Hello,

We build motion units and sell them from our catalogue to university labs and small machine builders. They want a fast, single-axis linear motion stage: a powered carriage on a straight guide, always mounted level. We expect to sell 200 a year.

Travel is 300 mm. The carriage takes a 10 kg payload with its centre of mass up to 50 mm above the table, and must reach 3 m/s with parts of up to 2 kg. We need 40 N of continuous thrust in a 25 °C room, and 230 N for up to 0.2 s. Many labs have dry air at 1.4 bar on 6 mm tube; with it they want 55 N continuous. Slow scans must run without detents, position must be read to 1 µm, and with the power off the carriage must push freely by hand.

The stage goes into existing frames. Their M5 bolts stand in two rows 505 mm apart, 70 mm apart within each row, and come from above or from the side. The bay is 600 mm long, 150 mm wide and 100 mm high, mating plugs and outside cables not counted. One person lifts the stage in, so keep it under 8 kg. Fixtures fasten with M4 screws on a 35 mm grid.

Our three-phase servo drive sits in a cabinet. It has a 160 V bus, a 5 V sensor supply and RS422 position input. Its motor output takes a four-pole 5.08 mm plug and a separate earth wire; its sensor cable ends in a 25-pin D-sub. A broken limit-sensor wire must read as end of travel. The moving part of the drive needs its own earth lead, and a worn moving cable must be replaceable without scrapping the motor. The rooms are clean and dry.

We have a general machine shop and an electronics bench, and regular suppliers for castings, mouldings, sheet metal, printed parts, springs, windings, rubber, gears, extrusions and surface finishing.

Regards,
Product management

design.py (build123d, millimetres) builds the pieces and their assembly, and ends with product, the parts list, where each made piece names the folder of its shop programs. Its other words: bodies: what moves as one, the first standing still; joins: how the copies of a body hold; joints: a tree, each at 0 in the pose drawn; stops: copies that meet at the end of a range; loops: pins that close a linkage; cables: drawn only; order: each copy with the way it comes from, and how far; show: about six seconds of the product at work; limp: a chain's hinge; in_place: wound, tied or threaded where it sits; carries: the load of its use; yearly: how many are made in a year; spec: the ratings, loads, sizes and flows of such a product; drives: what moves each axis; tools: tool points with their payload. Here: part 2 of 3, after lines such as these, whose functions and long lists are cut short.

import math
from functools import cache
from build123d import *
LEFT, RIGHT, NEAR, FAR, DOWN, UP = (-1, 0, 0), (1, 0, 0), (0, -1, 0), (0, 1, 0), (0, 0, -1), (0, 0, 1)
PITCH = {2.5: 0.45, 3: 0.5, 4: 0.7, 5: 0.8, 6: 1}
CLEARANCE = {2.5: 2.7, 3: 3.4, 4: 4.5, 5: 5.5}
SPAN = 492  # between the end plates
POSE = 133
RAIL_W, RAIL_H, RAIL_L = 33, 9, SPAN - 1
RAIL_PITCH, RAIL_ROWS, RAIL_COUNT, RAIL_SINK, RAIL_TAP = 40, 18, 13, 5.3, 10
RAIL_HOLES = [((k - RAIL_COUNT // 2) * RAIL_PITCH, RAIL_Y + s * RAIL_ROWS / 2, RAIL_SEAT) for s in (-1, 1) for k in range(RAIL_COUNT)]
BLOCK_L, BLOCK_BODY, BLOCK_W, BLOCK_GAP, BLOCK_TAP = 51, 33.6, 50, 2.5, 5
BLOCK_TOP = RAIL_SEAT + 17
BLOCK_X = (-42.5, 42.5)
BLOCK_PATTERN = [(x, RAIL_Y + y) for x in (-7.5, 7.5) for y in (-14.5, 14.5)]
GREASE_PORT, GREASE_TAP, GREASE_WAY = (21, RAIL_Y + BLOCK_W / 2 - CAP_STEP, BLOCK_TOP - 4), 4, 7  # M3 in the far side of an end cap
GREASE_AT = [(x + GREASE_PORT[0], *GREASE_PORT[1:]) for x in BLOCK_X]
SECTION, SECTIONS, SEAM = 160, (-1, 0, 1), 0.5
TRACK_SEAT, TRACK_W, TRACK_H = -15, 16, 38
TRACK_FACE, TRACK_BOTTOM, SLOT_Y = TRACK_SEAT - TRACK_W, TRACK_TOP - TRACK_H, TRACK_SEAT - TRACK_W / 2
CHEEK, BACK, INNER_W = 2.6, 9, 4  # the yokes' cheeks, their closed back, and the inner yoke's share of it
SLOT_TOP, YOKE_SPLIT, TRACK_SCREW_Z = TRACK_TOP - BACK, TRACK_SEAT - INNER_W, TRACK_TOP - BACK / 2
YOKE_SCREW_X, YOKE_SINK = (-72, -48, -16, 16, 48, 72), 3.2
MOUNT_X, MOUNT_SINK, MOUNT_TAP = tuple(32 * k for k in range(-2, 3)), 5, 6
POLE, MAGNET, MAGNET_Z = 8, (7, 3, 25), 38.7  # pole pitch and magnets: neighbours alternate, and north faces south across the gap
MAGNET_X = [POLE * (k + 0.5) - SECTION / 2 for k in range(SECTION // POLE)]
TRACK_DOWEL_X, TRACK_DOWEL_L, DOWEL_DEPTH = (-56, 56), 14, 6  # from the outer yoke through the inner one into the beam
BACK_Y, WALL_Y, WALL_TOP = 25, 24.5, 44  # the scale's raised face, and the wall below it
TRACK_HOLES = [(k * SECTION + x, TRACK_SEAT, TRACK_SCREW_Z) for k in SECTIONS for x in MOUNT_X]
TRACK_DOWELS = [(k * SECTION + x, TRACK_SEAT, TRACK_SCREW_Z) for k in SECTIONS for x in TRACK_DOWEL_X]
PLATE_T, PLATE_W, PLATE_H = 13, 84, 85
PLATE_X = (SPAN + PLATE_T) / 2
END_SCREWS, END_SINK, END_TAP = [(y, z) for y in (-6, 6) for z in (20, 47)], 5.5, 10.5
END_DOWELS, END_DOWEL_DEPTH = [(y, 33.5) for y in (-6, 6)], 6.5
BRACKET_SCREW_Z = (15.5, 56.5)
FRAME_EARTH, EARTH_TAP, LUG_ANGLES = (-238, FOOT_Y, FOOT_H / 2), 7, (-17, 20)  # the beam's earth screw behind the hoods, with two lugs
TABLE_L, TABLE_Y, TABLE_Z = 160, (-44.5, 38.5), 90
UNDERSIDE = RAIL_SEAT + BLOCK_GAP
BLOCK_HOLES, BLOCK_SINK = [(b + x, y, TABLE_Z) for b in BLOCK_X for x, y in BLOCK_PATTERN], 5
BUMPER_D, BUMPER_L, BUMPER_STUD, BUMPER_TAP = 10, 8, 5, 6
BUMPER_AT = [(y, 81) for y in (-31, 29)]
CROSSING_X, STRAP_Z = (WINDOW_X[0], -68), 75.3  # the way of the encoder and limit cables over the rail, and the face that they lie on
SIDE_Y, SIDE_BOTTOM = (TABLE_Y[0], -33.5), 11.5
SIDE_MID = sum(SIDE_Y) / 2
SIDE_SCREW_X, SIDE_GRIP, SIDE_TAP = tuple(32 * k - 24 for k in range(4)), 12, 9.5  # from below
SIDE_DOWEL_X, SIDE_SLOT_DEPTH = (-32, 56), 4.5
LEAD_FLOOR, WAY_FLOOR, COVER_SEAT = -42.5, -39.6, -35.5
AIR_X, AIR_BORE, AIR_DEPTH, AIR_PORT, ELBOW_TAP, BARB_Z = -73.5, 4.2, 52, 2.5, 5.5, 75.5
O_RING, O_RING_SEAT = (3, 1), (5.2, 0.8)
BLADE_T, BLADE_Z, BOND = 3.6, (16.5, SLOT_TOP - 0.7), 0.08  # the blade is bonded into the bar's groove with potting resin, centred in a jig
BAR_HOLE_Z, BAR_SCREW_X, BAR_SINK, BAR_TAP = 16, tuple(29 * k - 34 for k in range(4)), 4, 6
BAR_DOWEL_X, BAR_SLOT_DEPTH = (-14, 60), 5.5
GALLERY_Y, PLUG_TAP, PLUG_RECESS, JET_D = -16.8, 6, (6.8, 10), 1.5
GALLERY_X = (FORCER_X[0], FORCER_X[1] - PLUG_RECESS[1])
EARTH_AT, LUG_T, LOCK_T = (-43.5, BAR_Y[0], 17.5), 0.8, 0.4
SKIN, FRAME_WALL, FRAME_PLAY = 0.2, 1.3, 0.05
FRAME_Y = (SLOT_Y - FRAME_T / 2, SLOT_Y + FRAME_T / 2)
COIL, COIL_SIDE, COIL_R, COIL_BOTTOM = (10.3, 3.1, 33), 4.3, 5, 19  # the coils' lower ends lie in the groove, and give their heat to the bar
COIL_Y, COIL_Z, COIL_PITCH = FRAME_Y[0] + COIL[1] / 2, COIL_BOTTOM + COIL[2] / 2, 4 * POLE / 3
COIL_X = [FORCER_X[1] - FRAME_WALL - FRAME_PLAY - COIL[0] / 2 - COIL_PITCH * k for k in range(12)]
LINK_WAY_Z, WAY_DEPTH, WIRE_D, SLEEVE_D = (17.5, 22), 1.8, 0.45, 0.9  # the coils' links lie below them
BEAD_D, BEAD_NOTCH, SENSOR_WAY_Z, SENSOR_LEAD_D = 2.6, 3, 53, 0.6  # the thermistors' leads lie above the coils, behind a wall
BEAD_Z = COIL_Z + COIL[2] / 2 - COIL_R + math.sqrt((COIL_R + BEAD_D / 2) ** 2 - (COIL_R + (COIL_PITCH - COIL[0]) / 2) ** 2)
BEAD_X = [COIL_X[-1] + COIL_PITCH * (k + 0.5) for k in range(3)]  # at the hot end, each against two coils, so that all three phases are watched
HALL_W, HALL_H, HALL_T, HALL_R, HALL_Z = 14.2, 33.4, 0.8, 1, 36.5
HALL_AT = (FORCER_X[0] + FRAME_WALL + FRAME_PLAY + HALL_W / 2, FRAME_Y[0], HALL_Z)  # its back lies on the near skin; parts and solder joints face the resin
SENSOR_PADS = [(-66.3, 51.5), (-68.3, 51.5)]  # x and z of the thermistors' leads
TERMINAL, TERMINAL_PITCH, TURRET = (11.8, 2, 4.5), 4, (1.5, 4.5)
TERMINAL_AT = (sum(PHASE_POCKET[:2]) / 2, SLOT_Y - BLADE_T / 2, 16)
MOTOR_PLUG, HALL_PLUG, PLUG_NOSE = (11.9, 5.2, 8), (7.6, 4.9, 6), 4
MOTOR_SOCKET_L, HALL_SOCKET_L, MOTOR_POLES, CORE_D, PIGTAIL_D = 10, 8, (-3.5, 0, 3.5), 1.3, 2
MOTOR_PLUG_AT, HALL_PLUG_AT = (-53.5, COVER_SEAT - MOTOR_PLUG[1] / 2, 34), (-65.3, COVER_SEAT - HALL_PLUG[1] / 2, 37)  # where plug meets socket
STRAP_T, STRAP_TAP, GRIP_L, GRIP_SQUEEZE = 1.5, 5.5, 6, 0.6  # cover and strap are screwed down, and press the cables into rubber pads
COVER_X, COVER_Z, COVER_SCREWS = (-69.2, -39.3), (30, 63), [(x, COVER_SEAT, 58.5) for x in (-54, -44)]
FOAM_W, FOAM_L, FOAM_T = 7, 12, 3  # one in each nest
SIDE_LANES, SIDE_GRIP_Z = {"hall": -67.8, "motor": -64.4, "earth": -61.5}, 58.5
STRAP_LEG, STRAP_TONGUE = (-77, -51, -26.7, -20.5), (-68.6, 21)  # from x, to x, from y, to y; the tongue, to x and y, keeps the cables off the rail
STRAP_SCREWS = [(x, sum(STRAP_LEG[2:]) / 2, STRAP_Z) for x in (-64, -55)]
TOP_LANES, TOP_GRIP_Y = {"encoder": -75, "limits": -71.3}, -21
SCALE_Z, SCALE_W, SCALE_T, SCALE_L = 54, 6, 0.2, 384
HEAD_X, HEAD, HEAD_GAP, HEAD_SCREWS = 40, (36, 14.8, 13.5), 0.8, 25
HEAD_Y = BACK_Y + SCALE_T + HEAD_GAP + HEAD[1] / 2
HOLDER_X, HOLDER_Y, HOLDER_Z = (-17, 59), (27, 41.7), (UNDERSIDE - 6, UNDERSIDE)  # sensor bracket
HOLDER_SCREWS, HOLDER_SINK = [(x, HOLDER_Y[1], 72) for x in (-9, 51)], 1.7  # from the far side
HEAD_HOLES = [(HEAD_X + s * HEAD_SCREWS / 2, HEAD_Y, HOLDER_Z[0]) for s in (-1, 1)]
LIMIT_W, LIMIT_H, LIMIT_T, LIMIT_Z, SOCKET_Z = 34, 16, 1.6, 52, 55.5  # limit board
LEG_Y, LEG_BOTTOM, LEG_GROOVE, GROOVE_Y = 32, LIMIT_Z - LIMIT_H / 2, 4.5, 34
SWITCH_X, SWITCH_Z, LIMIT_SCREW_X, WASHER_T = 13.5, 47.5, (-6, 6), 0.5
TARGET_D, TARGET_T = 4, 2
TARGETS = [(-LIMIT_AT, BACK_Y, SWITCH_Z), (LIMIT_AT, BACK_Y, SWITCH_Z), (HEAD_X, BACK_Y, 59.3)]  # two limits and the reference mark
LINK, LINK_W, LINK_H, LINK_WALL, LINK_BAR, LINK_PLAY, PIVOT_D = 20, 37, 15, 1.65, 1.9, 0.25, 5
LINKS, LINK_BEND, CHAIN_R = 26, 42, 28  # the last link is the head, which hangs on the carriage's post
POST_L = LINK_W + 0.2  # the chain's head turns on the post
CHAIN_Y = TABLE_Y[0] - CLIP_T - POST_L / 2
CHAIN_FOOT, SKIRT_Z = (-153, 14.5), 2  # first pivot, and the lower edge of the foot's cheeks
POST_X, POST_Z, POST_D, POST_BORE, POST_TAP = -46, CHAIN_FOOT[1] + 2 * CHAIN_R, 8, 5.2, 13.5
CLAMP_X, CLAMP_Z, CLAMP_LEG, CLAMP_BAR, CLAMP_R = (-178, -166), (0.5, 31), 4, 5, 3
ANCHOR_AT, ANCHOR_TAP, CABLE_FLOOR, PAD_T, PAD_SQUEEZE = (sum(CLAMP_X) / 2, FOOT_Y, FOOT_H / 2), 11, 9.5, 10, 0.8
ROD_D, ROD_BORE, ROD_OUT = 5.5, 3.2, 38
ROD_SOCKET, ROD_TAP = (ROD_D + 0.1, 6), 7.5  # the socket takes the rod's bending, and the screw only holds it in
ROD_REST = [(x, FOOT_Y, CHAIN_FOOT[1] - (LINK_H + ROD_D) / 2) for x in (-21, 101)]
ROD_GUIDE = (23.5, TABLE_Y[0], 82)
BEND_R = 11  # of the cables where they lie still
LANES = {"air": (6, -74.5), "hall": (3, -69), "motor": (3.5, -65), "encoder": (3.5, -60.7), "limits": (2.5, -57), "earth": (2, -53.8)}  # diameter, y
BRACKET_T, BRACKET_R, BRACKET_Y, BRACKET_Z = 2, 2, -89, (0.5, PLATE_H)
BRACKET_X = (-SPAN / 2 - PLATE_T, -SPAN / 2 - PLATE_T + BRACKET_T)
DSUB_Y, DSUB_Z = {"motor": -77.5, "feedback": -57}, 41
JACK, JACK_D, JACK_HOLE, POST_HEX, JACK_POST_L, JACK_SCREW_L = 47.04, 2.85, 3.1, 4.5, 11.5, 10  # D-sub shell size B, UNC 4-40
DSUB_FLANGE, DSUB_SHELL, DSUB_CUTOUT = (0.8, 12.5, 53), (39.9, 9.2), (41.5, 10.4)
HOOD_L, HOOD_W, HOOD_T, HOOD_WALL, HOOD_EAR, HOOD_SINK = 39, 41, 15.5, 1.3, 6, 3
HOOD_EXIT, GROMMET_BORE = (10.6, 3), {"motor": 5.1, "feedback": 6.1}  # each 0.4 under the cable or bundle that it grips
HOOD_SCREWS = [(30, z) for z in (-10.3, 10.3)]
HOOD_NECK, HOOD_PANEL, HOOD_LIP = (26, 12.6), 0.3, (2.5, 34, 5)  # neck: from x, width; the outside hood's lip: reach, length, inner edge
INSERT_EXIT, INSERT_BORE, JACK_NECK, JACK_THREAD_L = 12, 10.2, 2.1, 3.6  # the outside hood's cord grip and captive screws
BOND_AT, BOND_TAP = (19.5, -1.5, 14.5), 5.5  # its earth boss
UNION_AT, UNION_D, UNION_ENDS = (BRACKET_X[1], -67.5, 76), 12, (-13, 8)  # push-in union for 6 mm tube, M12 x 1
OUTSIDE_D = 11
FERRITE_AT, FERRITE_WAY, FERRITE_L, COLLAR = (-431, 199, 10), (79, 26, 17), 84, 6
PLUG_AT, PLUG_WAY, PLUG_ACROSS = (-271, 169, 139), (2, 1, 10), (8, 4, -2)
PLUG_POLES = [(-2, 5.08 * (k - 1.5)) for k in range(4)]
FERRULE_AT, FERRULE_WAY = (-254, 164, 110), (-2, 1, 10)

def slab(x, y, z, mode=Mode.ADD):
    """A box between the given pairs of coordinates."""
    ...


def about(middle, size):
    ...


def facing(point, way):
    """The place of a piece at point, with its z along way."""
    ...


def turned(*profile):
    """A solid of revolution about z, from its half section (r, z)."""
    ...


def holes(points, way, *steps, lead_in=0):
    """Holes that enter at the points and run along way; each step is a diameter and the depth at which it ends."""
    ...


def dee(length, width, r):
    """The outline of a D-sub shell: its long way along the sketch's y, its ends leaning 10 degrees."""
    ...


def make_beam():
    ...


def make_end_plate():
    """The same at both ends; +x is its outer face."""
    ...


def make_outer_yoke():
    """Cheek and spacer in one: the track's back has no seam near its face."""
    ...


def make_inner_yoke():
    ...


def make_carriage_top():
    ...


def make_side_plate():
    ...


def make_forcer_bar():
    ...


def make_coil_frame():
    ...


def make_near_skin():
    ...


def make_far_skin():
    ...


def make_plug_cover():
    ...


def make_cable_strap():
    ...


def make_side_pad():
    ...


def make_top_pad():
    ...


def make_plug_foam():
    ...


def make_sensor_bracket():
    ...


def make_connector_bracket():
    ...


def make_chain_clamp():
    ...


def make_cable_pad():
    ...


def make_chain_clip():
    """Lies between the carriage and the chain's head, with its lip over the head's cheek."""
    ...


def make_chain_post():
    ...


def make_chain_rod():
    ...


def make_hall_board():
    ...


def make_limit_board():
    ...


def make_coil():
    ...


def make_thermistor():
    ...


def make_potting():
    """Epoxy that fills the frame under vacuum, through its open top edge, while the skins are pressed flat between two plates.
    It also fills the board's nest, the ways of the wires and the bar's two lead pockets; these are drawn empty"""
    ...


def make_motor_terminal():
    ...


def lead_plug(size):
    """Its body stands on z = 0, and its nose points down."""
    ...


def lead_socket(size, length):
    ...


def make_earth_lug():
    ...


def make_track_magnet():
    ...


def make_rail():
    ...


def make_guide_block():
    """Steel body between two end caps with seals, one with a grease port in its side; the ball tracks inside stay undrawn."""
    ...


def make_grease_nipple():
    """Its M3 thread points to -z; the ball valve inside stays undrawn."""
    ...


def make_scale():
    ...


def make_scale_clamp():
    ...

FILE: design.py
def make_read_head():
    z = (HOLDER_Z[0] - HEAD[2], HOLDER_Z[0])
    with BuildPart() as head:
        slab(about(HEAD_X, HEAD[0]), about(HEAD_Y, HEAD[1]), z)
        chamfer(head.edges().filter_by(Axis.Z), 1)
        slab(about(HEAD_X, 12), about(HEAD_Y - HEAD[1] / 2, 1), about(SCALE_Z, SCALE_W), Mode.SUBTRACT)
        holes(HEAD_HOLES, DOWN, (3.2, HEAD[2]))
    return head.part


def make_target():
    with BuildPart() as disc:
        Cylinder(TARGET_D / 2, TARGET_T, align=(Align.CENTER, Align.CENTER, Align.MIN))
        chamfer(disc.edges().filter_by(GeomType.CIRCLE), 0.15)
    return disc.part


def make_bumper():
    with BuildPart() as bumper:
        Cylinder(BUMPER_D / 2, BUMPER_L, align=(Align.CENTER, Align.CENTER, Align.MIN))
        fillet(bumper.edges().sort_by(Axis.Z)[-1], 2)
        Cylinder(1.5, BUMPER_STUD, align=(Align.CENTER, Align.CENTER, Align.MAX))
    return bumper.part


def link_cheeks(start, pin=PIVOT_D):
    """A link's two outer plates, round about the pivot at x = LINK; start is their other edge, from above to below."""
    h = LINK_H / 2
    with BuildSketch(mode=Mode.PRIVATE) as cheek:
        with BuildLine():
            Line(start[0], (LINK, h))
            RadiusArc((LINK, h), (LINK + h, 0), h)
            ThreePointArc((LINK + h, 0), (LINK + h - 0.4, -4), (LINK + h - 1.5, -h))
            Line((LINK + h - 1.5, -h), start[-1])
            Polyline(*start)
        make_face()
        with Locations((LINK, 0)):
            Circle(pin / 2 + 0.1, mode=Mode.SUBTRACT)
    for y in (LINK_W / 2 - LINK_WALL, -LINK_W / 2):
        extrude(Plane.XZ.offset(-y) * cheek.sketch, amount=LINK_WALL, dir=FAR)


def chain_link(bar, pin):
    """Pins at x = 0 and eyes at x = LINK. The crossbar is at +z, inside the bend; the lid with its recessed panel is outside."""
    h, inner = LINK_H / 2, LINK_W / 2 - LINK_WALL - LINK_PLAY
    tongue = h - LINK_BAR - 0.3
    with BuildPart() as link:
        with BuildSketch(Plane.XZ):
            SlotCenterPoint((3, 0), (0, 0), 2 * tongue)
            with Locations((4.5, 0)):
                Rectangle(LINK - 4.5 - tongue - 0.3, LINK_H, align=(Align.MIN, Align.CENTER))
        extrude(amount=inner, both=True)
        slab((-h, LINK), about(0, 2 * (inner - LINK_WALL)), (-h, h), Mode.SUBTRACT)
        slab((0.3, LINK - 0.3), (-inner, inner), (-h, LINK_BAR - h))
        if bar:
            slab((4.5, LINK - 4.5), (-inner, inner), (h - LINK_BAR, h))
        for s in (-1, 1):
            slab((h + 0.5, LINK - h - 0.5), (s * inner, s * LINK_W / 2), (-h, h))
            with Locations(facing((0, s * inner, 0), (0, s, 0))):
                Cylinder(PIVOT_D / 2, LINK_WALL, align=(Align.CENTER, Align.CENTER, Align.MIN))
        r = h + 0.4
        link_cheeks([(6.2, h), (6.2, 5), (r - 0.4, 2.6), (r, 0), (r - 0.4, -4), (r - 1.5, -h)], pin)
        slab((6, 16), (-11, 11), (-h, 0.8 - h), Mode.SUBTRACT)
        slab((2.2, 3.4), (-14, 14), (-h, 1 - h), Mode.SUBTRACT)
    return link.part


def make_chain_link():
    return chain_link(True, PIVOT_D)


def make_chain_head():
    """The last link has eyes for the post, and no crossbar: the cables leave it below the post."""
    return chain_link(False, POST_D)


def make_chain_foot():
    """The fixed end, placed like a link ahead of the first: two cheeks, and a floor with an eye for the clamp's screw."""
    h, origin = LINK_H / 2, (CHAIN_FOOT[0] - LINK, CHAIN_FOOT[1])
    x0, x1 = (x - origin[0] for x in CLAMP_X)
    eye = (ANCHOR_AT[0] - origin[0], 0, ANCHOR_AT[2] - origin[1])
    with BuildPart() as foot:
        slab((x0, LINK - 5), about(0, LINK_W - 2 * CLAMP_LEG), (CLAMP_Z[0] - origin[1], CABLE_FLOOR - origin[1]))
        slab((x1, LINK - 0.3), about(0, LINK_W - 2 * LINK_WALL), (-h, LINK_BAR - h))
        link_cheeks([(x1, h), (x1, -h)], PIVOT_D + 0.15)
        with BuildSketch(Plane.XZ, mode=Mode.PRIVATE) as skirt:
            Polygon((x1, -h), (x1, SKIRT_Z - origin[1]), (LINK + h - 1.5, SKIRT_Z - origin[1]), (LINK + h - 1.5, -h), align=None)
            fillet(skirt.vertices().group_by(Axis.Y)[0].sort_by(Axis.X)[-1], 4.5)
        for y in (LINK_W / 2 - LINK_WALL, -LINK_W / 2):
            extrude(Pos(0, y, 0) * skirt.sketch, amount=LINK_WALL, dir=FAR)
        with Locations(facing(eye, FAR)):
            Hole(CLEARANCE[5] / 2)
    return foot.part


def contacts(kind):
    """Place (y, z) and diameter of each contact of a 25-pin shell: 25 for signals, or 4 for power and 5 for signals."""
    rows = [(y, 2.77 * (k - (n - 1) / 2), 1) for y, n in zip((-1.42, 1.42), (13, 12) if kind == "feedback" else (3, 2)) for k in range(n)]
    return rows if kind == "feedback" else rows + [(0, z, 3.6) for z in (-14.5, -7.6, 7.6, 14.5)]


def dsub(kind, male):
    """The flange stands on x = 0 with the solder side toward +x; the mating side points to -x."""
    shell, hollow = (Plane.YZ * dee(DSUB_SHELL[0] - w, DSUB_SHELL[1] - w, 2.8 - w / 2) for w in (0, 0.9))
    insert = Plane.YZ * dee(DSUB_SHELL[0] - 1.1, DSUB_SHELL[1] - 1.1, 2.3)
    with BuildPart() as connector:
        with BuildSketch(Plane.YZ):
            RectangleRounded(*DSUB_FLANGE[1:], 1)
            with GridLocations(0, JACK, 1, 2):
                Circle(JACK_HOLE / 2, mode=Mode.SUBTRACT)
        extrude(amount=DSUB_FLANGE[0])
        slab((DSUB_FLANGE[0], 5), about(0, 8.4), about(0, 37))
        extrude(shell if male else insert, amount=6, dir=LEFT)
        if male:
            extrude(hollow, amount=6, dir=LEFT, mode=Mode.SUBTRACT)
        with BuildSketch(Plane.YZ.offset(0 if male else -6)):
            for y, z, d in contacts(kind):
                with Locations((y, z)):
                    Circle(d / 2 if male else d / 2 + 0.05)
        extrude(amount=-5 if male else 5.5, mode=Mode.ADD if male else Mode.SUBTRACT)
        with BuildSketch(Plane.YZ.offset(5)):
            for y, z, d in contacts(kind):
                with Locations((y, z)):
                    Circle(d / 2 + 0.2)
        extrude(amount=3)
    return connector.part


def make_motor_connector():
    return dsub("motor", male=True)


def make_feedback_connector():
    return dsub("feedback", male=True)


def make_cable_socket():
    """The outside cable's half of the motor connector, drawn as it mates: its solder side is toward -x."""
    half = dsub("motor", male=False)
    with BuildPart() as socket:
        add(half)
        mirror(about=Plane.YZ, mode=Mode.REPLACE)
    return socket.part


def hood_shell(cable_exit):
    """Half of a die-cast D-sub hood with a sunk panel, from its joint face toward -y, without the jack screws' holes."""
    w, t, (neck_x, neck) = HOOD_W / 2, HOOD_T / 2, HOOD_NECK
    with BuildPart() as shell:
        with BuildSketch(Plane.XZ) as outline:
            Polygon((0, -w), (HOOD_L - 13, -w), (HOOD_L, -10.5), (HOOD_L, 10.5), (HOOD_L - 13, w), (0, w), align=None)
            fillet(outline.vertices().filter_by_position(Axis.X, 1, HOOD_L), 4)
        extrude(amount=t)
        chamfer(shell.faces().sort_by(Axis.Y)[0].edges().filter_by_position(Axis.X, 1, HOOD_L + 1), 0.9)
        slab((0, HOOD_EAR), (-4.5, 0), about(0, DSUB_FLANGE[2] + 1))
        with BuildSketch(Plane.XZ):
            v = w - HOOD_WALL
            Polygon((0, -v), (neck_x - 3, -v), (neck_x, -neck / 2), (HOOD_L - HOOD_EXIT[1], -neck / 2), (HOOD_L - HOOD_EXIT[1], neck / 2), (neck_x, neck / 2), (neck_x - 3, v), (0, v), align=None)
        extrude(amount=t - HOOD_WALL, mode=Mode.SUBTRACT)
        holes([(HOOD_L, 0, 0)], LEFT, (cable_exit, HOOD_EXIT[1]))
        holes([(x, 0, z) for x, z in HOOD_SCREWS], NEAR, (CLEARANCE[2.5], t))
        with BuildSketch(Plane.XZ.offset(t)):
            with Locations(*HOOD_SCREWS):
                RegularPolygon(2.6, 6, major_radius=False)
        extrude(amount=-HOOD_SINK, mode=Mode.SUBTRACT)
        with BuildSketch(Plane.XZ.offset(t)):
            half = [(1.5, w - 9), (8, w - 2.5), (neck_x - 1, w - 2.5), (HOOD_L - 2.5, 8.5)]
            Polygon(*[(x, -z) for x, z in half], *reversed(half), align=None)
            with Locations(*HOOD_SCREWS):
                Circle(6.5, mode=Mode.SUBTRACT)
        extrude(amount=-HOOD_PANEL, mode=Mode.SUBTRACT)
    return shell.part


def make_hood_shell():
    blank = hood_shell(HOOD_EXIT[0])
    with BuildPart() as shell:
        add(blank)
        holes([(0, 0, z) for z in about(0, JACK)], RIGHT, (JACK_HOLE, HOOD_EAR))
    return shell.part


def make_cable_hood_shell():
    """The outside cable's hood: a lip holds the socket's flange, the ears hold the jack screws by their necks, and a boss takes the earth lug."""
    blank, (reach, length, edge) = hood_shell(INSERT_EXIT), HOOD_LIP
    with BuildPart() as shell:
        add(blank)
        slab((-reach, 0), (-HOOD_T / 2, -edge), about(0, length))
        slab((-DSUB_FLANGE[0] - 0.05, 0), (-DSUB_FLANGE[1] / 2 - 0.05, 0), about(0, length), Mode.SUBTRACT)
        holes([(0, 0, z) for z in about(0, JACK)], RIGHT, (JACK_HOLE, HOOD_EAR - 2), (JACK_NECK + 0.2, HOOD_EAR))
        with Locations(facing(BOND_AT, NEAR)):
            Cylinder(3.2, HOOD_T / 2 - HOOD_WALL + BOND_AT[1], align=(Align.CENTER, Align.CENTER, Align.MIN))
        holes([BOND_AT], NEAR, (3, BOND_TAP))
    return shell.part


def make_cord_grip():
    """Rubber insert, drawn as the hood's two screws squeeze it onto the cable: its square body bears on the end wall, and its nose lines the exit."""
    wall = HOOD_L - HOOD_EXIT[1]
    with BuildPart() as grip:
        slab((HOOD_NECK[0], wall), about(0, HOOD_T - 2 * HOOD_WALL), about(0, HOOD_NECK[1]))
        with Locations(facing((wall, 0, 0), RIGHT)):
            Cylinder(INSERT_EXIT / 2, HOOD_EXIT[1] + 1, align=(Align.CENTER, Align.CENTER, Align.MIN))
        holes([(HOOD_L + 1, 0, 0)], LEFT, (INSERT_BORE, HOOD_L + 1 - HOOD_NECK[0]), lead_in=0.5)
    return grip.part


def grommet(bore):
    """Sits in a hood's exit, whose outer face is z = 0."""
    r, wall = HOOD_EXIT[0] / 2, HOOD_EXIT[1]
    return turned((bore / 2, 1), (r + 0.9, 1), (r + 0.9, 0), (r, 0), (r, -wall), (r + 0.9, -wall), (r + 0.9, -wall - 1.5), (bore / 2, -wall - 1.5))


def hexagon(across, z0, z1, mode=Mode.ADD):
    with BuildSketch(Plane.XY.offset(z0)) as outline:
        RegularPolygon(across / 2, 6, major_radius=False)
    extrude(outline.sketch, amount=z1 - z0, mode=mode)


def nut(d, across, height):
    with BuildPart() as blank:
        hexagon(across, 0, height)
        Hole(d / 2)
    return blank.part


def make_jack_post():
    with BuildPart() as post:
        hexagon(4.75, 0, POST_HEX)
        Cylinder(JACK_D / 2, JACK_POST_L, align=(Align.CENTER, Align.CENTER, Align.MAX))
        holes([(0, 0, POST_HEX)], DOWN, (JACK_D, 3.8))
    return post.part


def make_jack_screw():
    neck = JACK_THREAD_L - JACK_SCREW_L
    blank = turned((0, -JACK_SCREW_L), (JACK_D / 2, -JACK_SCREW_L), (JACK_D / 2, neck), (JACK_NECK / 2, neck), (JACK_NECK / 2, 0), (2.4, 0), (2.4, 2.2), (1.9, 2.8), (0, 2.8))
    with BuildPart() as screw:
        add(blank)
        slab(about(0, 0.8), about(0, 6), (1.8, 3), Mode.SUBTRACT)
    return screw.part


def make_union():
    """Along z, with its hexagon on z = 0 and its thread through the bracket below."""
    z0, z1 = UNION_ENDS
    barrel = turned((4, z0), (UNION_D / 2, z0), (UNION_D / 2, 0), (5.5, 0), (5.5, z1), (4, z1), (4, z1 - 3), (3, z1 - 3), (3, -1), (2, -1), (2, -4), (3, -4), (3, z0 + 3), (4, z0 + 3))
    with BuildPart() as union:
        hexagon(14, 0, 5)
        Hole(5)
        add(barrel)
    return union.part


def make_union_collar():
    return turned((3.05, -3), (4, -3), (4, 0), (5.2, 0), (5.2, 1.6), (4.4, 1.6), (4.4, 2.4), (5.2, 2.4), (5.2, 4), (3.05, 4))


def make_elbow():
    """M5 downward, with a barb for 6 x 4 tube toward -y."""
    z = BARB_Z - UNDERSIDE
    barb = turned((0, 0), (1.9, 0), (1.9, 7), (2.2, 7), (1.7, 10), (0, 10))
    with BuildPart() as elbow:
        Cylinder(2.5, 4, align=(Align.CENTER, Align.CENTER, Align.MAX))
        hexagon(6, 0, 3)
        Cylinder(2.9, z + 3, align=(Align.CENTER, Align.CENTER, Align.MIN))
        with Locations(facing((0, 0, z), NEAR)):
            add(barb)
        holes([(0, 0, -4)], UP, (AIR_PORT, z + 5.5))
        holes([(0, -10, z)], FAR, (AIR_PORT - 0.2, 10))
    return elbow.part


def make_o_ring():
    with BuildPart() as ring:
        Torus(sum(O_RING) / 2, O_RING[1] / 2)
    return ring.part


def make_ferrite():
    """Ferrite core shrunk onto the cable, with a collar where the cores part; drawn in one with the length of cable that it holds"""
    r, end = OUTSIDE_D / 2, FERRITE_L
    return turned((0, 0), (r + 2, 0), (8.5, 12), (16.5, 32), (18.3, 40), (17.5, 56), (9, 67), (7, 71), (9, 73), (9, end), (r - 1, end), (r - 1, end - COLLAR), (0, end - COLLAR))


def make_drive_plug():
    """Four-pole screw terminal plug at 5.08 pitch; the wires enter at z = 0."""
    with BuildPart() as plug:
        slab(about(1, 14), about(0, 23), (0, 9))
        slab(about(-2, 8), about(0, 22), (9, 15))
        holes([(x, y, 0) for x, y in PLUG_POLES], UP, (3.2, 6))
        holes([(5, y, 9) for _, y in PLUG_POLES], DOWN, (3.6, 3))
    return plug.part


def make_ferrule():
    return turned((0, 0), (1.9, 0), (1.9, 6), (0.9, 7), (0.9, 11), (0, 11))


@cache
def screw(d, length, button=False):
    """ISO 4762, or ISO 7380 with a button head."""
    across, key = ({3: (5.7, 2), 5: (9.5, 3)} if button else {2.5: (4.5, 2), 3: (5.5, 2.5), 4: (7, 3), 5: (8.5, 4)})[d]
    r, high = across / 2, 0.55 * d if button else d
    head = [(r, 0.08 * d), (0.9 * r, 0.22 * d), (0.4 * r + 0.2, high)] if button else [(r, 0.9 * d), (0.9 * r, high)]
    blank = turned((0, -length), (0.38 * d, -length), (d / 2, 0.12 * d - length), (d / 2, 0), (r, 0), *head, (0, high))
    with BuildPart() as bolt:
        add(blank)
        hexagon(key, 0.45 * high, high, Mode.SUBTRACT)
    return bolt.part


def make_gallery_plug():
    blank = turned((0, -4), (2.4, -4), (3, -3.4), (3, 0), (0, 0))
    with BuildPart() as plug:
        add(blank)
        hexagon(3, -2, 0, Mode.SUBTRACT)
    return plug.part


def dowel(d, length):
    return turned((0, 0), (0.4 * d, 0), (d / 2, 0.1 * d), (d / 2, length - 0.1 * d), (0.4 * d, length), (0, length))


def lock_washer(bore, d):
    """Toothed on the outside, drawn pressed flat."""
    with BuildPart() as washer:
        with BuildSketch():
            Circle(d / 2)
            Circle(bore / 2, mode=Mode.SUBTRACT)
            with PolarLocations(d / 2, 8):
                Rectangle(1.2, 0.7, mode=Mode.SUBTRACT)
        extrude(amount=LOCK_T)
    return washer.part


def make_nylon_washer():
    return turned((1.35, 0), (3, 0), (3, WASHER_T), (1.35, WASHER_T))


# The chain's shape


def headings(shift):
    """The direction of each link in degrees, with the carriage moved by shift: two straight runs and an even bend that rolls between them."""
    reach, begins, step = POSE + POST_X + shift - CHAIN_FOOT[0], 16 + shift / (2 * LINK), LINK_BEND
    for _ in range(80):
        angles = [min(max((k - begins) * step, 0), 180) for k in range(LINKS)]
        begins -= (LINK * sum(math.cos(math.radians(a)) for a in angles) - reach) / (2 * LINK)
        step += (LINK * sum(math.sin(math.radians(a)) for a in angles) - 2 * CHAIN_R) / 2
    return angles


def bends(shift):
    angles = headings(shift)
    return [b - a for a, b in zip([0, *angles], angles)]


HEADING, BENT = headings(0), bends(0)
WAYS = [Vector(math.cos(math.radians(a)), 0, math.sin(math.radians(a))) for a in HEADING]
PIVOTS = [Vector(CHAIN_FOOT[0], CHAIN_Y, CHAIN_FOOT[1]) + sum(WAYS[:k], Vector()) * LINK for k in range(LINKS)]
LINK_PLACES = [Pos(p) * Rot(0, -a, 0) for p, a in zip(PIVOTS, HEADING)]

CARRIAGE = Pos(POSE, 0, 0)
FLANGE_X = {"stage": BRACKET_X[1], "cable": BRACKET_X[0] - POST_HEX}  # the mating faces of the D-subs' flanges
HOODS = [Pos(FLANGE_X["stage"] + DSUB_FLANGE[0], y, DSUB_Z) for y in DSUB_Y.values()] + [Pos(FLANGE_X["cable"] - DSUB_FLANGE[0], DSUB_Y["motor"], DSUB_Z) * Rot(0, 180, 0)]
EAR_X = FLANGE_X["stage"] + DSUB_FLANGE[0] + HOOD_EAR
JACKS = [(y, z) for y in DSUB_Y.values() for z in about(DSUB_Z, JACK)]
BOND_BOSS = HOODS[2] * Rot(180, 0, 0) * Pos(BOND_AT)
EARTHS = [(CARRIAGE * facing(EARTH_AT, NEAR), 1), (facing(FRAME_EARTH, NEAR), 2), (BOND_BOSS * facing((0, 0, 0), FAR), 1)]  # each with its number of lugs
LUGS = [CARRIAGE * Pos(0, -LOCK_T, 0) * Pos(EARTH_AT), *[Pos(0, -LOCK_T - k * LUG_T, 0) * Pos(FRAME_EARTH) * Rot(0, 90 - a, 0) for k, a in enumerate(LUG_ANGLES)],
        BOND_BOSS * Pos(0, LOCK_T, 0) * Rot(0, -90, 0) * Rot(0, 0, 180)]
UPRIGHT = Rot(90, 0, 0)  # stands a flat piece up, with its thickness toward -y
BOARD_Y = LEG_Y - WASHER_T
PLUG = Plane(PLUG_AT, x_dir=PLUG_ACROSS, z_dir=PLUG_WAY).location

if __name__ == "__main__":
    end_plate, outer_yoke, inner_yoke, magnet, block = make_end_plate(), make_outer_yoke(), make_inner_yoke(), make_track_magnet(), make_guide_block()
    link, rod, bumper, shell, target, clamp = make_chain_link(), make_chain_rod(), make_bumper(), make_hood_shell(), make_target(), make_scale_clamp()
    pin_3, pin_4, hood_nut, jack_nut, washer = dowel(3, 10), dowel(4, 12), nut(2.5, 5, 2), nut(JACK_D, 4.75, 1.8), make_nylon_washer()
    jack_post, jack_screw, jack_washer, collar, plug = make_jack_post(), make_jack_screw(), lock_washer(3, 5.5), make_union_collar(), make_gallery_plug()
    earth_washer, lug, union = lock_washer(3.2, 6), make_earth_lug(), facing(UNION_AT, RIGHT)
    track_pin, nipple, cable_shell, foam = dowel(3, TRACK_DOWEL_L), make_grease_nipple(), make_cable_hood_shell(), make_plug_foam()
    assembly = Compound(children=[
        make_beam(),  # Beam-1
        *[Pos(s * PLATE_X, 0, 0) * Rot(0, 0, 90 - 90 * s) * end_plate for s in (-1, 1)],  # End plate
        *[facing((s * (SPAN / 2 + PLATE_T - END_SINK), y, z), (s, 0, 0)) * screw(5, 16) for s in (-1, 1) for y, z in END_SCREWS],  # End screw
        *[facing((s * (SPAN / 2 - 6), y, z), (s, 0, 0)) * pin_4 for s in (-1, 1) for y, z in END_DOWELS],  # End dowel
        make_rail(),  # Rail-1
        *[Pos(x, y, z + RAIL_H - RAIL_SINK) * screw(4, 12) for x, y, z in RAIL_HOLES],  # Rail screw
        *[Pos(k * SECTION, 0, 0) * outer_yoke for k in SECTIONS],  # Outer yoke
        *[Pos(k * SECTION, 0, 0) * inner_yoke for k in SECTIONS],  # Inner yoke
        *[Pos(k * SECTION + x, SLOT_Y + s * (TRACK_W / 2 - CHEEK - MAGNET[1] / 2), MAGNET_Z) * magnet for k in SECTIONS for s in (-1, 1) for x in MAGNET_X],  # Track magnet
        *[facing((k * SECTION + x, TRACK_FACE + YOKE_SINK, TRACK_SCREW_Z), NEAR) * screw(3, 12) for k in SECTIONS for x in YOKE_SCREW_X],  # Yoke screw
        *[facing((x, TRACK_FACE + MOUNT_SINK, z), NEAR) * screw(3, 16) for x, _, z in TRACK_HOLES],  # Track screw
        *[facing((x, YOKE_SPLIT - DOWEL_DEPTH, z), FAR) * track_pin for x, _, z in TRACK_DOWELS],  # Track dowel
        make_scale(),  # Scale-1
        *[Pos(x, BACK_Y, SCALE_Z) * clamp for x in about(HEAD_X, SCALE_L - 2)],  # Scale clamp
        *[facing(p, NEAR) * target for p in TARGETS],  # Target magnet
        *[CARRIAGE * Pos(x, 0, 0) * block for x in BLOCK_X],  # Guide block
        *[CARRIAGE * facing(p, FAR) * nipple for p in GREASE_AT],  # Grease nipple
        CARRIAGE * make_carriage_top(),  # Carriage top-1
        *[CARRIAGE * Pos(x, y, z - BLOCK_SINK) * screw(4, 8) for x, y, z in BLOCK_HOLES],  # Block screw
        *[CARRIAGE * facing((s * TABLE_L / 2, y, z), (s, 0, 0)) * bumper for s in (-1, 1) for y, z in BUMPER_AT],  # Bumper
        CARRIAGE * make_side_plate(),  # Side plate-1
        *[CARRIAGE * facing((x, SIDE_MID, UNDERSIDE - SIDE_GRIP), DOWN) * screw(4, 20) for x in SIDE_SCREW_X],  # Side screw
        *[CARRIAGE * Pos(x, SIDE_MID, UNDERSIDE - DOWEL_DEPTH) * pin_3 for x in SIDE_DOWEL_X],  # Side dowel
        CARRIAGE * make_forcer_bar(),  # Forcer bar-1
        *[CARRIAGE * facing((x, SIDE_Y[0] + BAR_SINK, BAR_HOLE_Z), NEAR) * screw(3, 12) for x in BAR_SCREW_X],  # Forcer screw

        *[CARRIAGE * facing((x, SIDE_Y[1] - 5, BAR_HOLE_Z), FAR) * pin_3 for x in BAR_DOWEL_X],  # Forcer dowel
        CARRIAGE * make_coil_frame(),  # Coil frame-1
        CARRIAGE * Pos(0, FRAME_Y[0], 0) * UPRIGHT * make_near_skin(),  # Near skin-1
        CARRIAGE * Pos(0, FRAME_Y[1] + SKIN, 0) * UPRIGHT * make_far_skin(),  # Far skin-1
        *[CARRIAGE * Pos(x, COIL_Y, COIL_Z) * make_coil() for x in COIL_X],  # Coil
        CARRIAGE * Pos(HALL_AT) * Rot(0, 0, 180) * UPRIGHT * make_hall_board(),  # Hall board-1
        *[CARRIAGE * Pos(x, COIL_Y, BEAD_Z) * make_thermistor() for x in BEAD_X],  # Thermistor
        CARRIAGE * make_potting(),  # Potting-1
        CARRIAGE * Pos(TERMINAL_AT) * make_motor_terminal(),  # Motor terminal-1
        *[place * earth_washer for place, _ in EARTHS],  # Earth washer
        *[place * lug for place in LUGS],  # Earth lug
        *[place * Pos(0, 0, LOCK_T + lugs * LUG_T) * screw(3, 6, True) for place, lugs in EARTHS],  # Earth screw
        *[CARRIAGE * facing((x, GALLERY_Y, BAR_HOLE_Z), way) * plug for x, way in zip(GALLERY_X, (LEFT, RIGHT))],  # Gallery plug
        CARRIAGE * facing((AIR_X, SIDE_Y[1] - O_RING_SEAT[1] / 2, BAR_HOLE_Z), FAR) * make_o_ring(),  # O-ring-1
        CARRIAGE * Pos(AIR_X, SIDE_MID, UNDERSIDE) * make_elbow(),  # Air elbow-1
        CARRIAGE * Pos(MOTOR_PLUG_AT) * lead_socket(MOTOR_PLUG, MOTOR_SOCKET_L),  # Motor socket-1
        CARRIAGE * Pos(MOTOR_PLUG_AT) * lead_plug(MOTOR_PLUG),  # Motor plug-1
        CARRIAGE * Pos(HALL_PLUG_AT) * lead_socket(HALL_PLUG, HALL_SOCKET_L),  # Hall socket-1
        CARRIAGE * Pos(HALL_PLUG_AT) * lead_plug(HALL_PLUG),  # Hall plug-1
        *[CARRIAGE * Pos(x, LEAD_FLOOR + FOAM_T, z - 1) * UPRIGHT * foam for x, _, z in (MOTOR_PLUG_AT, HALL_PLUG_AT)],  # Plug foam
        CARRIAGE * Pos(0, LEAD_FLOOR, SIDE_GRIP_Z - GRIP_L / 2) * make_side_pad(),  # Side pad-1
        CARRIAGE * Pos(0, COVER_SEAT + STRAP_T, 0) * UPRIGHT * make_plug_cover(),  # Plug cover-1
        *[CARRIAGE * facing((x, y + STRAP_T, z), FAR) * screw(3, 6, True) for x, y, z in COVER_SCREWS],  # Cover screw
        CARRIAGE * Pos(0, TOP_GRIP_Y - GRIP_L / 2, BLOCK_TOP) * Rot(-90, 0, 0) * make_top_pad(),  # Top pad-1
        CARRIAGE * Pos(0, 0, STRAP_Z - STRAP_T) * make_cable_strap(),  # Cable strap-1
        *[CARRIAGE * facing((x, y, z - STRAP_T), DOWN) * screw(3, 6, True) for x, y, z in STRAP_SCREWS],  # Strap screw
        CARRIAGE * make_sensor_bracket(),  # Sensor bracket-1
        *[CARRIAGE * facing((x, y - HOLDER_SINK, z), FAR) * screw(3, 8, True) for x, y, z in HOLDER_SCREWS],  # Sensor screw
        CARRIAGE * make_read_head(),  # Read head-1
        *[CARRIAGE * facing((x, y, z - HEAD[2]), DOWN) * screw(3, 18) for x, y, z in HEAD_HOLES],  # Head screw
        CARRIAGE * Pos(0, BOARD_Y, LIMIT_Z) * UPRIGHT * make_limit_board(),  # Limit board-1
        *[CARRIAGE * facing((x, LEG_Y, SWITCH_Z), NEAR) * washer for x in LIMIT_SCREW_X],  # Board washer
        *[CARRIAGE * facing((x, BOARD_Y - LIMIT_T, SWITCH_Z), NEAR) * screw(2.5, 8) for x in LIMIT_SCREW_X],  # Board screw
        Pos(-LINK, 0, 0) * LINK_PLACES[0] * make_chain_foot(),  # Chain foot-1
        *[place * link for place in LINK_PLACES[:-1]],  # Chain link
        LINK_PLACES[-1] * make_chain_head(),  # Chain head-1
        make_chain_clamp(),  # Chain clamp-1
        make_cable_pad(),  # Cable pad-1
        CARRIAGE * make_chain_clip(),  # Chain clip-1
        CARRIAGE * facing((POST_X, CHAIN_Y + POST_L / 2, POST_Z), NEAR) * make_chain_post(),  # Chain post-1
        *[facing((x, CHAIN_Y - w / 2, z), NEAR) * screw(5, 50, True) for x, z, w in ((*ANCHOR_AT[::2], LINK_W), (POSE + POST_X, POST_Z, POST_L))],  # Chain screw
        *[place * Pos(0, 0, -ROD_SOCKET[1]) * rod for place in (*[facing(p, NEAR) for p in ROD_REST], CARRIAGE * facing(ROD_GUIDE, NEAR))],  # Chain rod
        *[facing(p, NEAR) * Pos(0, 0, ROD_OUT) * screw(3, 50) for p in ROD_REST],  # Rod screw
        CARRIAGE * facing(ROD_GUIDE, NEAR) * Pos(0, 0, ROD_OUT) * screw(3, 50),  # Guide screw-1
        make_connector_bracket(),  # Connector bracket-1
        *[facing((-PLATE_X, -PLATE_W / 2 - BRACKET_T, z), NEAR) * screw(3, 6) for z in BRACKET_SCREW_Z],  # Bracket screw
        Pos(FLANGE_X["stage"], DSUB_Y["motor"], DSUB_Z) * make_motor_connector(),  # Motor connector-1
        Pos(FLANGE_X["stage"], DSUB_Y["feedback"], DSUB_Z) * make_feedback_connector(),  # Feedback connector-1
        Pos(FLANGE_X["cable"], DSUB_Y["motor"], DSUB_Z) * make_cable_socket(),  # Cable socket-1
        *[hood * Rot(turn, 0, 0) * shell for hood in HOODS[:2] for turn in (0, 180)],  # Hood shell
        *[HOODS[2] * Rot(turn, 0, 0) * cable_shell for turn in (0, 180)],  # Cable hood shell
        HOODS[2] * make_cord_grip(),  # Cord grip-1
        HOODS[0] * facing((HOOD_L, 0, 0), RIGHT) * grommet(GROMMET_BORE["motor"]),  # Motor grommet-1
        HOODS[1] * facing((HOOD_L, 0, 0), RIGHT) * grommet(GROMMET_BORE["feedback"]),  # Feedback grommet-1
        *[hood * facing((x, HOOD_T / 2 - HOOD_SINK, z), FAR) * screw(2.5, 12) for hood in HOODS for x, z in HOOD_SCREWS],  # Hood screw
        *[hood * Pos(x, HOOD_SINK - HOOD_T / 2, z) * Rot(90, 0, 0) * hood_nut for hood in HOODS for x, z in HOOD_SCREWS],  # Hood nut
        *[facing((BRACKET_X[0], y, z), LEFT) * jack_post for y, z in JACKS],  # Jack post
        *[facing((EAR_X, y, z), RIGHT) * jack_washer for y, z in JACKS],  # Jack washer
        *[facing((EAR_X + LOCK_T, y, z), RIGHT) * jack_nut for y, z in JACKS],  # Jack nut
        *[facing((FLANGE_X["cable"] - DSUB_FLANGE[0] - HOOD_EAR, y, z), LEFT) * jack_screw for y, z in JACKS[:2]],  # Jack screw
        union * make_union(),  # Air union-1
        *[union * facing((0, 0, z), way) * collar for z, way in zip(UNION_ENDS, (DOWN, UP))],  # Union collar
        union * Pos(0, 0, -BRACKET_T - 4.5) * nut(UNION_D, 14, 4.5),  # Union nut-1
        facing(FERRITE_AT, FERRITE_WAY) * make_ferrite(),  # Ferrite sleeve-1
        PLUG * make_drive_plug(),  # Drive plug-1
        facing(FERRULE_AT, FERRULE_WAY) * make_ferrule(),  # Earth ferrule-1
    ])


def named(piece, first, last=None):
    """The names of copies first to last; with one number, of the first so many."""
    return [f"{piece}-{k}" for k in (range(first, last + 1) if last else range(1, first + 1))]


def made(folder, material, finish):
    return {"folder": folder, "material": material, "finish": finish}


def bought(name, material, finish, grams, **more):
    return {"bought": name, "material": material, "finish": finish, "grams": grams, **more}


def thread(male, d, pitch, start, end):
    return {"male": male, "d": d, "pitch": pitch, "from": start, "to": end}


def put(copies, way=None, travel=30):
    return {"put": [copies] if isinstance(copies, str) else copies, **({"from": way, "travel": travel} if way else {})}


def on_carriage(x, y, z, way):
    return ["carriage", [POSE + x, y, z], list(way)]


def on_frame(*points):
    """A smooth run through the points."""
    return [["frame", list(p), list((Vector(points[min(k + 1, len(points) - 1)]) - Vector(points[max(k - 1, 0)])).normalized())] for k, p in enumerate(points)]


def through_chain(name, start, end, finish="black rubber"):
    """A line from the connector bracket, under the clamp, along its lane in every link and under the post, to the carriage."""
    d, y = LANES[name]
    clamp = [["frame", [x, y, CABLE_FLOOR + d / 2], RIGHT] for x in CLAMP_X]
    links = [[f"link {k + 1}", list(PIVOTS[k] + WAYS[k] * (LINK / 2) + Vector(0, y - CHAIN_Y, 0)), list(WAYS[k])] for k in range(LINKS - 1)]
    return {"d": d, "finish": finish, "through": [*start, *clamp, *links, on_carriage(POST_X, y, POST_Z - (POST_D + d) / 2 - 0.5, LEFT), *end]}


def from_hood(kind, dy, dz):
    return [["frame", [FLANGE_X["stage"] + x, DSUB_Y[kind] + dy, DSUB_Z + dz], RIGHT] for x in (8, HOOD_L + 2)]


def at_lug(k, outward):
    """The mouth of one of the fixed lugs, as a lead leaves it (1) or enters it (-1)."""
    return ["frame", list((LUGS[k] * Pos(0, -1.6, 10)).position), list(Plane(LUGS[k]).z_dir * outward)]


def down_side(name):
    """In at the window, and down between the side pad and the cover."""
    x, y, z = SIDE_LANES[name], COVER_SEAT - LANES[name][0] / 2, SIDE_GRIP_Z + GRIP_L / 2
    return [on_carriage(x, y - BEND_R, z + BEND_R, FAR), *[on_carriage(x, y, at, DOWN) for at in (z, SIDE_GRIP_Z, z - GRIP_L - 1)]]


def over_rail(name, window_x, y, end):
    """In at the window, between the top pad and the strap, down the far side and along it."""
    x, z, low = TOP_LANES[name], STRAP_Z + LANES[name][0] / 2, SCALE_Z + 2 * BEND_R
    strap = [on_carriage(x, at, z, FAR) for at in (TOP_GRIP_Y - GRIP_L / 2, STRAP_TONGUE[1])]
    return [on_carriage(window_x, SIDE_MID - 1, low, FAR), *strap, on_carriage(x, y, SCALE_Z + BEND_R, DOWN), on_carriage(x + BEND_R, y, SCALE_Z, RIGHT), *end]


def lead(d, finish, *points):
    return {"d": d, "finish": finish, "through": [on_carriage(*p) for p in points]}


def phase_leads():
    """For each phase: a core of the motor cable to the plug, and the short lead from the socket to the terminal."""
    (x, y, z), (_, face, pin_z) = MOTOR_PLUG_AT, TERMINAL_AT
    jacket, tip = down_side("motor")[-1][1], face - TERMINAL[1] - TURRET[1]
    return [cable for k, pole in enumerate(MOTOR_POLES) for cable in (
        lead(CORE_D, "black plastic", (SIDE_LANES["motor"] + k - 1, jacket[1], jacket[2], DOWN), (x + pole, y, z + MOTOR_PLUG[2], DOWN)),
        lead(CORE_D, "white plastic", (x + pole, y, z - MOTOR_SOCKET_L, DOWN), (x + TERMINAL_PITCH * (k - 1), tip, pin_z, FAR)))]


def winding():
    """Each phase leaves its terminal in a glass sleeve, and runs through every third coil; the three last coils are joined in star."""
    coils, way_z = COIL_X[::-1], (LINK_WAY_Z[0] + COIL_BOTTOM) / 2
    lanes = [FRAME_Y[1] - WAY_DEPTH * (k + 0.5) / 3 for k in (2, 1, 0)]

    def link(x0, x1, y):
        middle = [((x0 + x1) / 2, y, way_z, RIGHT)]
        return lead(WIRE_D, "copper", (x0, y, COIL_BOTTOM - WIRE_D / 2, RIGHT), *middle, (x1, y, COIL_BOTTOM - WIRE_D / 2, RIGHT))

    exits = [coils[0] + 1.2 * (k - 1) for k in range(3)]
    sleeves = [lead(SLEEVE_D, "white plastic", (TERMINAL_AT[0] + TERMINAL_PITCH * (k - 1), TERMINAL_AT[1] - TERMINAL[1] - 1.5 - k, TERMINAL_AT[2] + TURRET[0] / 2, UP),
                    (x, FRAME_Y[0] - SKIN, way_z, FAR), (x, lanes[k], way_z + 0.2, FAR)) for k, x in enumerate(exits)]
    return [*sleeves, *[link(exits[k], coils[k] - 0.4, lanes[k]) for k in (1, 2)],
            *[link(coils[k] + 0.4, coils[k + 3] - 0.4, lanes[k % 3]) for k in range(9)],
            *[link(coils[k] + 0.4, coils[k + 1] + 0.4, lanes[0]) for k in (9, 10)]]


def sensor_leads():
    """The three thermistors in series, in PTFE-insulated wire along the blade's top, to their pads on the Hall board."""
    z, lanes = (SENSOR_WAY_Z + BLADE_Z[1]) / 2, [FRAME_Y[1] - WAY_DEPTH * share for share in (0.75, 0.25)]

    def from_bead(k, dx, y, way):
        return [(BEAD_X[k] + dx, y, BEAD_Z + BEAD_D / 2, UP), (BEAD_X[k] + dx + 1.5 * way[0], y, z, way)]

    def to_pad(pad, y):
        return [(pad[0] + 2, y, z, LEFT), (pad[0], HALL_AT[1] + HALL_T + SENSOR_LEAD_D / 2, pad[1], DOWN)]

    between = [[*from_bead(k, 0.35, lanes[0], RIGHT), (BEAD_X[k + 1] - 1.85, lanes[0], z, RIGHT), (BEAD_X[k + 1] - 0.35, lanes[0], BEAD_Z + BEAD_D / 2, DOWN)] for k in range(2)]
    ends = [[*from_bead(k, dx, y, LEFT), *to_pad(pad, y)] for k, dx, y, pad in zip((0, 2), (-0.35, 0.35), lanes, SENSOR_PADS)]
    return [lead(SENSOR_LEAD_D, "blue plastic", *points) for points in (*between, *ends)]


def from_ferrite(dy, dz):
    """Where a core leaves the outside cable's jacket."""
    return [Vector(FERRITE_AT) + Vector(FERRITE_WAY).normalized() * along + Vector(0, dy, dz) for along in (FERRITE_L - COLLAR, FERRITE_L + COLLAR)]


def track_section(k):
    """The magnets are glued into their seats. The halves pull together with 300 N: a screw jig holds the outer one by its jig holes
    and the inner one by its M4 threads, and closes them slowly over the dowels."""
    n = len(MAGNET_X)
    return [{"group": f"outer half {k}", "steps": [put(f"Outer yoke-{k}"), put(named("Track magnet", 2 * n * k - 2 * n + 1, 2 * n * k - n), FAR, 15),
                                                   put(named("Track dowel", 2 * k - 1, 2 * k), FAR, 15)]},
            {"group": f"section {k}", "steps": [put(f"Inner yoke-{k}"), put(named("Track magnet", 2 * n * k - n + 1, 2 * n * k), NEAR, 15),
                                                put(f"@outer half {k}", NEAR), put(named("Yoke screw", 6 * k - 5, 6 * k), NEAR)]},
            put(f"@section {k}", NEAR, 40), put(named("Track screw", 5 * k - 4, 5 * k), NEAR)]


def hood(k, shells, *steps):
    return {"group": f"hood {k}", "steps": [put(shells[1]), *steps, put(shells[0], NEAR),
                                            put(named("Hood nut", 2 * k - 1, 2 * k), NEAR, 10), put(named("Hood screw", 2 * k - 1, 2 * k), FAR, 20)]}


def earth_point(k, *lugs):
    return [put(copy, NEAR, 10) for copy in (f"Earth washer-{k}", *[f"Earth lug-{lug}" for lug in lugs], f"Earth screw-{k}")]


def into_side_plate(copy):
    """Down between the blade and the side plate, then into its pocket."""
    return {"put": [copy], "path": [[0, 7.5, 0], [0, 0, 50]]}


def run(start, end, seconds):
    """The carriage from one place along the beam to another, with the chain rolling after it."""
    count = abs(end - start) // 5
    shifts = [start + (end - start) * (k + 1) / count - POSE for k in range(count)]
    pace = [1 / math.sqrt(math.sin(math.pi * (k + 0.5) / count)) for k in range(count)]
    return [{"move": {"x": round(shift, 2), **{f"chain {k + 1}": round(a - b, 3) for k, (a, b) in enumerate(zip(bends(shift), BENT))}},
             "seconds": round(seconds * t / sum(pace), 3), "steady": True} for shift, t in zip(shifts, pace)]


ALUMINIUM, STEEL, SHEET_STEEL, ROD_STEEL = "aluminium 6061-T6", "mild steel S235", "structural steel S355", "alloy steel 42CrMo4"
STAINLESS, RUBBER = "stainless steel 304", "rubber CR"
LAMINATE = "FR4"  # glass-epoxy in a class F grade, for 155 C: it insulates the winding, which runs at about 120 C
MOTOR_PAIR, HALL_PAIR = "keyed connector MR30, 3 poles, 500 V 15 A", "keyed wire-to-wire connector, 6 poles, 1.25 pitch"
NICKEL, BLACK, GREEN_YELLOW = "#b5afa3 satin nickel", "#26272b anodised aluminium", "#8fbf3a plastic"
CHAIN, UNION = "energy chain, 37 x 15 outside, pitch 20, R28, with lids that open", "bulkhead push-in union 6 mm, M12 x 1"
UNC = 0.635
ON_CARRIAGE = [*named("Guide block", 2), *named("Grease nipple", 2), "Carriage top-1", *named("Block screw", 8), *named("Bumper", 4),
               "Side plate-1", *named("Side screw", 4), *named("Side dowel", 2), "Forcer bar-1", *named("Forcer screw", 4), *named("Forcer dowel", 2),
               "Coil frame-1", "Near skin-1", "Far skin-1", *named("Coil", 12), "Hall board-1", *named("Thermistor", 3), "Potting-1", "Motor terminal-1",
               "Earth washer-1", "Earth lug-1", "Earth screw-1", *named("Gallery plug", 2), "O-ring-1", "Air elbow-1",
               "Motor socket-1", "Motor plug-1", "Hall socket-1", "Hall plug-1", *named("Plug foam", 2), "Side pad-1", "Plug cover-1", *named("Cover screw", 2),
               "Top pad-1", "Cable strap-1", *named("Strap screw", 2), "Sensor bracket-1", *named("Sensor screw", 2), "Read head-1",
               *named("Head screw", 2), "Limit board-1", *named("Board washer", 2), *named("Board screw", 2),
               "Chain clip-1", "Chain post-1", "Chain screw-2", "Chain rod-3", "Guide screw-1"]
CHAIN_BODIES, CHAIN_COPIES = ["frame", *[f"link {k + 1}" for k in range(LINKS)]], [*named("Chain link", LINKS - 1), "Chain head-1"]

product = {
    "name": "Linear motor actuator, 300 mm travel",
    "yearly": 200,
    "pieces": {
        "Beam": made("beam", ALUMINIUM, NICKEL),
        "End plate": made("end_plate", ALUMINIUM, NICKEL),
        "Outer yoke": made("outer_yoke", STEEL, NICKEL),
        "Inner yoke": made("inner_yoke", STEEL, NICKEL),
        "Carriage top": made("carriage_top", ALUMINIUM, BLACK),
        "Side plate": made("side_plate", ALUMINIUM, BLACK),
        "Forcer bar": made("forcer_bar", ALUMINIUM, BLACK),
        "Sensor bracket": made("sensor_bracket", ALUMINIUM, BLACK),
        "Connector bracket": made("connector_bracket", SHEET_STEEL, NICKEL),
        "Chain clamp": made("chain_clamp", ALUMINIUM, BLACK),
        "Chain foot": made("chain_foot", "PA12", "#303034 plastic"),
        "Chain post": made("chain_post", ALUMINIUM, BLACK),
        "Chain rod": made("chain_rod", ROD_STEEL, "blackened steel"),
        "Chain clip": made("chain_clip", STAINLESS, "stainless steel"),
        "Cable pad": made("cable_pad", RUBBER, "black rubber"),
        "Coil frame": made("coil_frame", LAMINATE, "black plastic"),
        "Near skin": made("near_skin", LAMINATE, "black plastic"),
        "Far skin": made("far_skin", LAMINATE, "black plastic"),
        "Plug cover": made("plug_cover", STAINLESS, "stainless steel"),
        "Cable strap": made("cable_strap", STAINLESS, "stainless steel"),
        "Side pad": made("side_pad", RUBBER, "black rubber"),
        "Top pad": made("top_pad", RUBBER, "black rubber"),
        "Plug foam": made("plug_foam", "foam", "black foam"),
        "Hall board": made("hall_board", "FR4", "green"),
        "Limit board": made("limit_board", "FR4", "green"),
        "Rail": bought("wide linear guide rail HRW17, 491 long", "bearing steel 100Cr6", "steel", 1000),
        "Guide block": bought("linear guide block HRW17CR, recirculating balls, with end seals and side grease port", "bearing steel 100Cr6", "steel", 130,
                              threads=[thread(False, 4, PITCH[4], [x, y, BLOCK_TOP], [x, y, BLOCK_TOP - BLOCK_TAP]) for x, y in BLOCK_PATTERN]
                              + [thread(False, 3, PITCH[3], GREASE_PORT, Vector(GREASE_PORT) + Vector(NEAR) * GREASE_TAP)]),
        "Grease nipple": bought("grease nipple M3, straight", "brass", "nickel", 0.5, threads=[thread(True, 3, PITCH[3], [0, 0, 0], [0, 0, -3])]),
        "Track magnet": bought("neodymium block magnet N48H, 25 x 7 x 3, nickel-plated", "NdFeB", "nickel", 3.9),
        # A coil winder supplies the coils to this size, with both ends on the outside
        "Coil": bought("self-bonded air coil, 72 turns of 0.4 enamelled copper, class F", "copper", "copper", 5.4),
        "Potting": bought("alumina-filled epoxy potting resin, class F", "epoxy", "black plastic", 4.5),
        "Thermistor": bought("miniature PTC winding thermistor DIN 44082, 130 C, in a double sleeve for 4 kV, with PTFE leads", "ceramic", "blue plastic", 0.05),
        "Motor terminal": bought("turret terminal strip, 3 poles, 4 pitch, 250 V", "PBT-GF30", "white plastic", 0.5),
        "Motor socket": bought(MOTOR_PAIR, "PA6", "yellow plastic", 1.1),
        "Motor plug": bought(MOTOR_PAIR, "PA6", "yellow plastic", 1.1),
        "Hall socket": bought(HALL_PAIR, "PA6", "white plastic", 0.3),
        "Hall plug": bought(HALL_PAIR, "PA6", "white plastic", 0.3),
        "Earth lug": bought("ring terminal M3 for 0.75 mm2", "copper", "tin", 0.4),
        "Earth washer": bought("toothed lock washer DIN 6797 A 3.2", "spring steel", "zinc steel", 0.05),
        "Scale": bought("self-adhesive tape scale, 20 um pitch, 6 wide", "steel", "gold", 4),
        "Scale clamp": bought("low end clamp for tape scale", "aluminium", "aluminium", 0.2),
        "Read head": bought("optical linear encoder read head, 1 um, 5 V 120 mA, RS422, with reference sensor", "zinc", "black paint", 11),
        "Target magnet": {"bought": "MAGNET 4x2"},
        "Bumper": bought("rubber bumper 10 x 8 with M3 stud", "rubber", "black rubber", 1.2, threads=[thread(True, 3, PITCH[3], [0, 0, 0], [0, 0, -BUMPER_STUD])]),
        "Chain link": bought(CHAIN, "PA6-GF30", "#303034 plastic", 4),
        "Chain head": bought(CHAIN, "PA6-GF30", "#303034 plastic", 3.5),
        "Motor connector": bought("D-sub 9W4 male, 4 power contacts 20 A 250 V", "steel", "tin", 14),
        "Feedback connector": bought("D-sub 25 male, solder cups", "steel", "tin", 10),
        "Cable socket": bought("D-sub 9W4 female, 4 power contacts 20 A 250 V", "steel", "tin", 14),
        "Hood shell": bought("die-cast D-sub hood, size 25, half", "zinc", "#ddd8cc satin nickel", 24),
        "Cable hood shell": bought("die-cast D-sub cable hood, size 25, half, with flange groove and earth boss", "zinc", "#ddd8cc satin nickel", 26,
                                   threads=[thread(False, 3, PITCH[3], BOND_AT, Vector(BOND_AT) + Vector(NEAR) * BOND_TAP)]),
        "Cord grip": bought("compression insert for D-sub hood, cable 10.5 to 11.5", "rubber", "black rubber", 1.2),
        "Motor grommet": bought("grommet for D-sub hood, bore 5", "rubber", "black rubber", 0.5),
        "Feedback grommet": bought("grommet for D-sub hood, bore 6", "rubber", "black rubber", 0.4),
        "Jack post": bought("D-sub jack post 4-40", "brass", "nickel", 1, threads=[thread(True, JACK_D, UNC, [0, 0, 0], [0, 0, -JACK_POST_L]), thread(False, JACK_D, UNC, [0, 0, POST_HEX], [0, 0, 0.7])]),
        "Jack washer": bought("toothed lock washer No. 4", "spring steel", "zinc steel", 0.04),
        "Jack nut": bought("small hexagon nut 4-40", "steel", "nickel", 0.2, threads=[thread(False, JACK_D, UNC, [0, 0, 0], [0, 0, 1.8])]),
        "Jack screw": bought("captive D-sub jack screw 4-40 x 10", "steel", "nickel", 0.7, threads=[thread(True, JACK_D, UNC, [0, 0, JACK_THREAD_L - JACK_SCREW_L], [0, 0, -JACK_SCREW_L])]),
        "Air union": bought(UNION, "brass", "nickel", 14, threads=[thread(True, UNION_D, 1, [0, 0, 0], [0, 0, UNION_ENDS[0]])]),
        "Union collar": bought(UNION, "acetal (POM)", "#f07c1e plastic", 0.4),
        "Union nut": bought("bulkhead nut M12 x 1", "brass", "nickel", 2, threads=[thread(False, UNION_D, 1, [0, 0, 0], [0, 0, 4.5])]),
        "Air elbow": bought("barb elbow M5 for 6 x 4 tube", "brass", "black nickel", 3, threads=[thread(True, 5, PITCH[5], [0, 0, 0], [0, 0, -4])]),
        "O-ring": {"bought": "ORING 3x1", "material": "rubber NBR"},
        "Gallery plug": {"bought": "ISO4026 M6x4"},
        "Ferrite sleeve": bought("ferrite cable core under shrink sleeve", "ferrite", "black rubber", 70),
        "Drive plug": bought("screw terminal plug, 4 poles, 5.08 pitch, 320 V 16 A", "PA6", "#62b97c plastic", 7),
        "Earth ferrule": bought("insulated wire end ferrule 1.5 mm2", "copper", "black plastic", 0.2),
        "End screw": {"bought": "ISO4762 M5x16"},
        "End dowel": {"bought": "ISO2338 4x12"},
        "Rail screw": {"bought": "ISO4762 M4x12"},
        "Yoke screw": {"bought": "ISO4762 M3x12", "finish": "zinc steel"},
        "Track screw": {"bought": "ISO4762 M3x16", "finish": "#6a5a50 steel"},
        "Track dowel": {"bought": "ISO2338 3x14"},
        "Block screw": {"bought": "ISO4762 M4x8", "finish": "blackened steel"},
        "Side screw": {"bought": "ISO4762 M4x20"},
        "Side dowel": {"bought": "ISO2338 3x10"},
        "Forcer screw": {"bought": "ISO4762 M3x12"},
        "Forcer dowel": {"bought": "ISO2338 3x10"},
        "Earth screw": {"bought": "ISO7380 M3x6"},
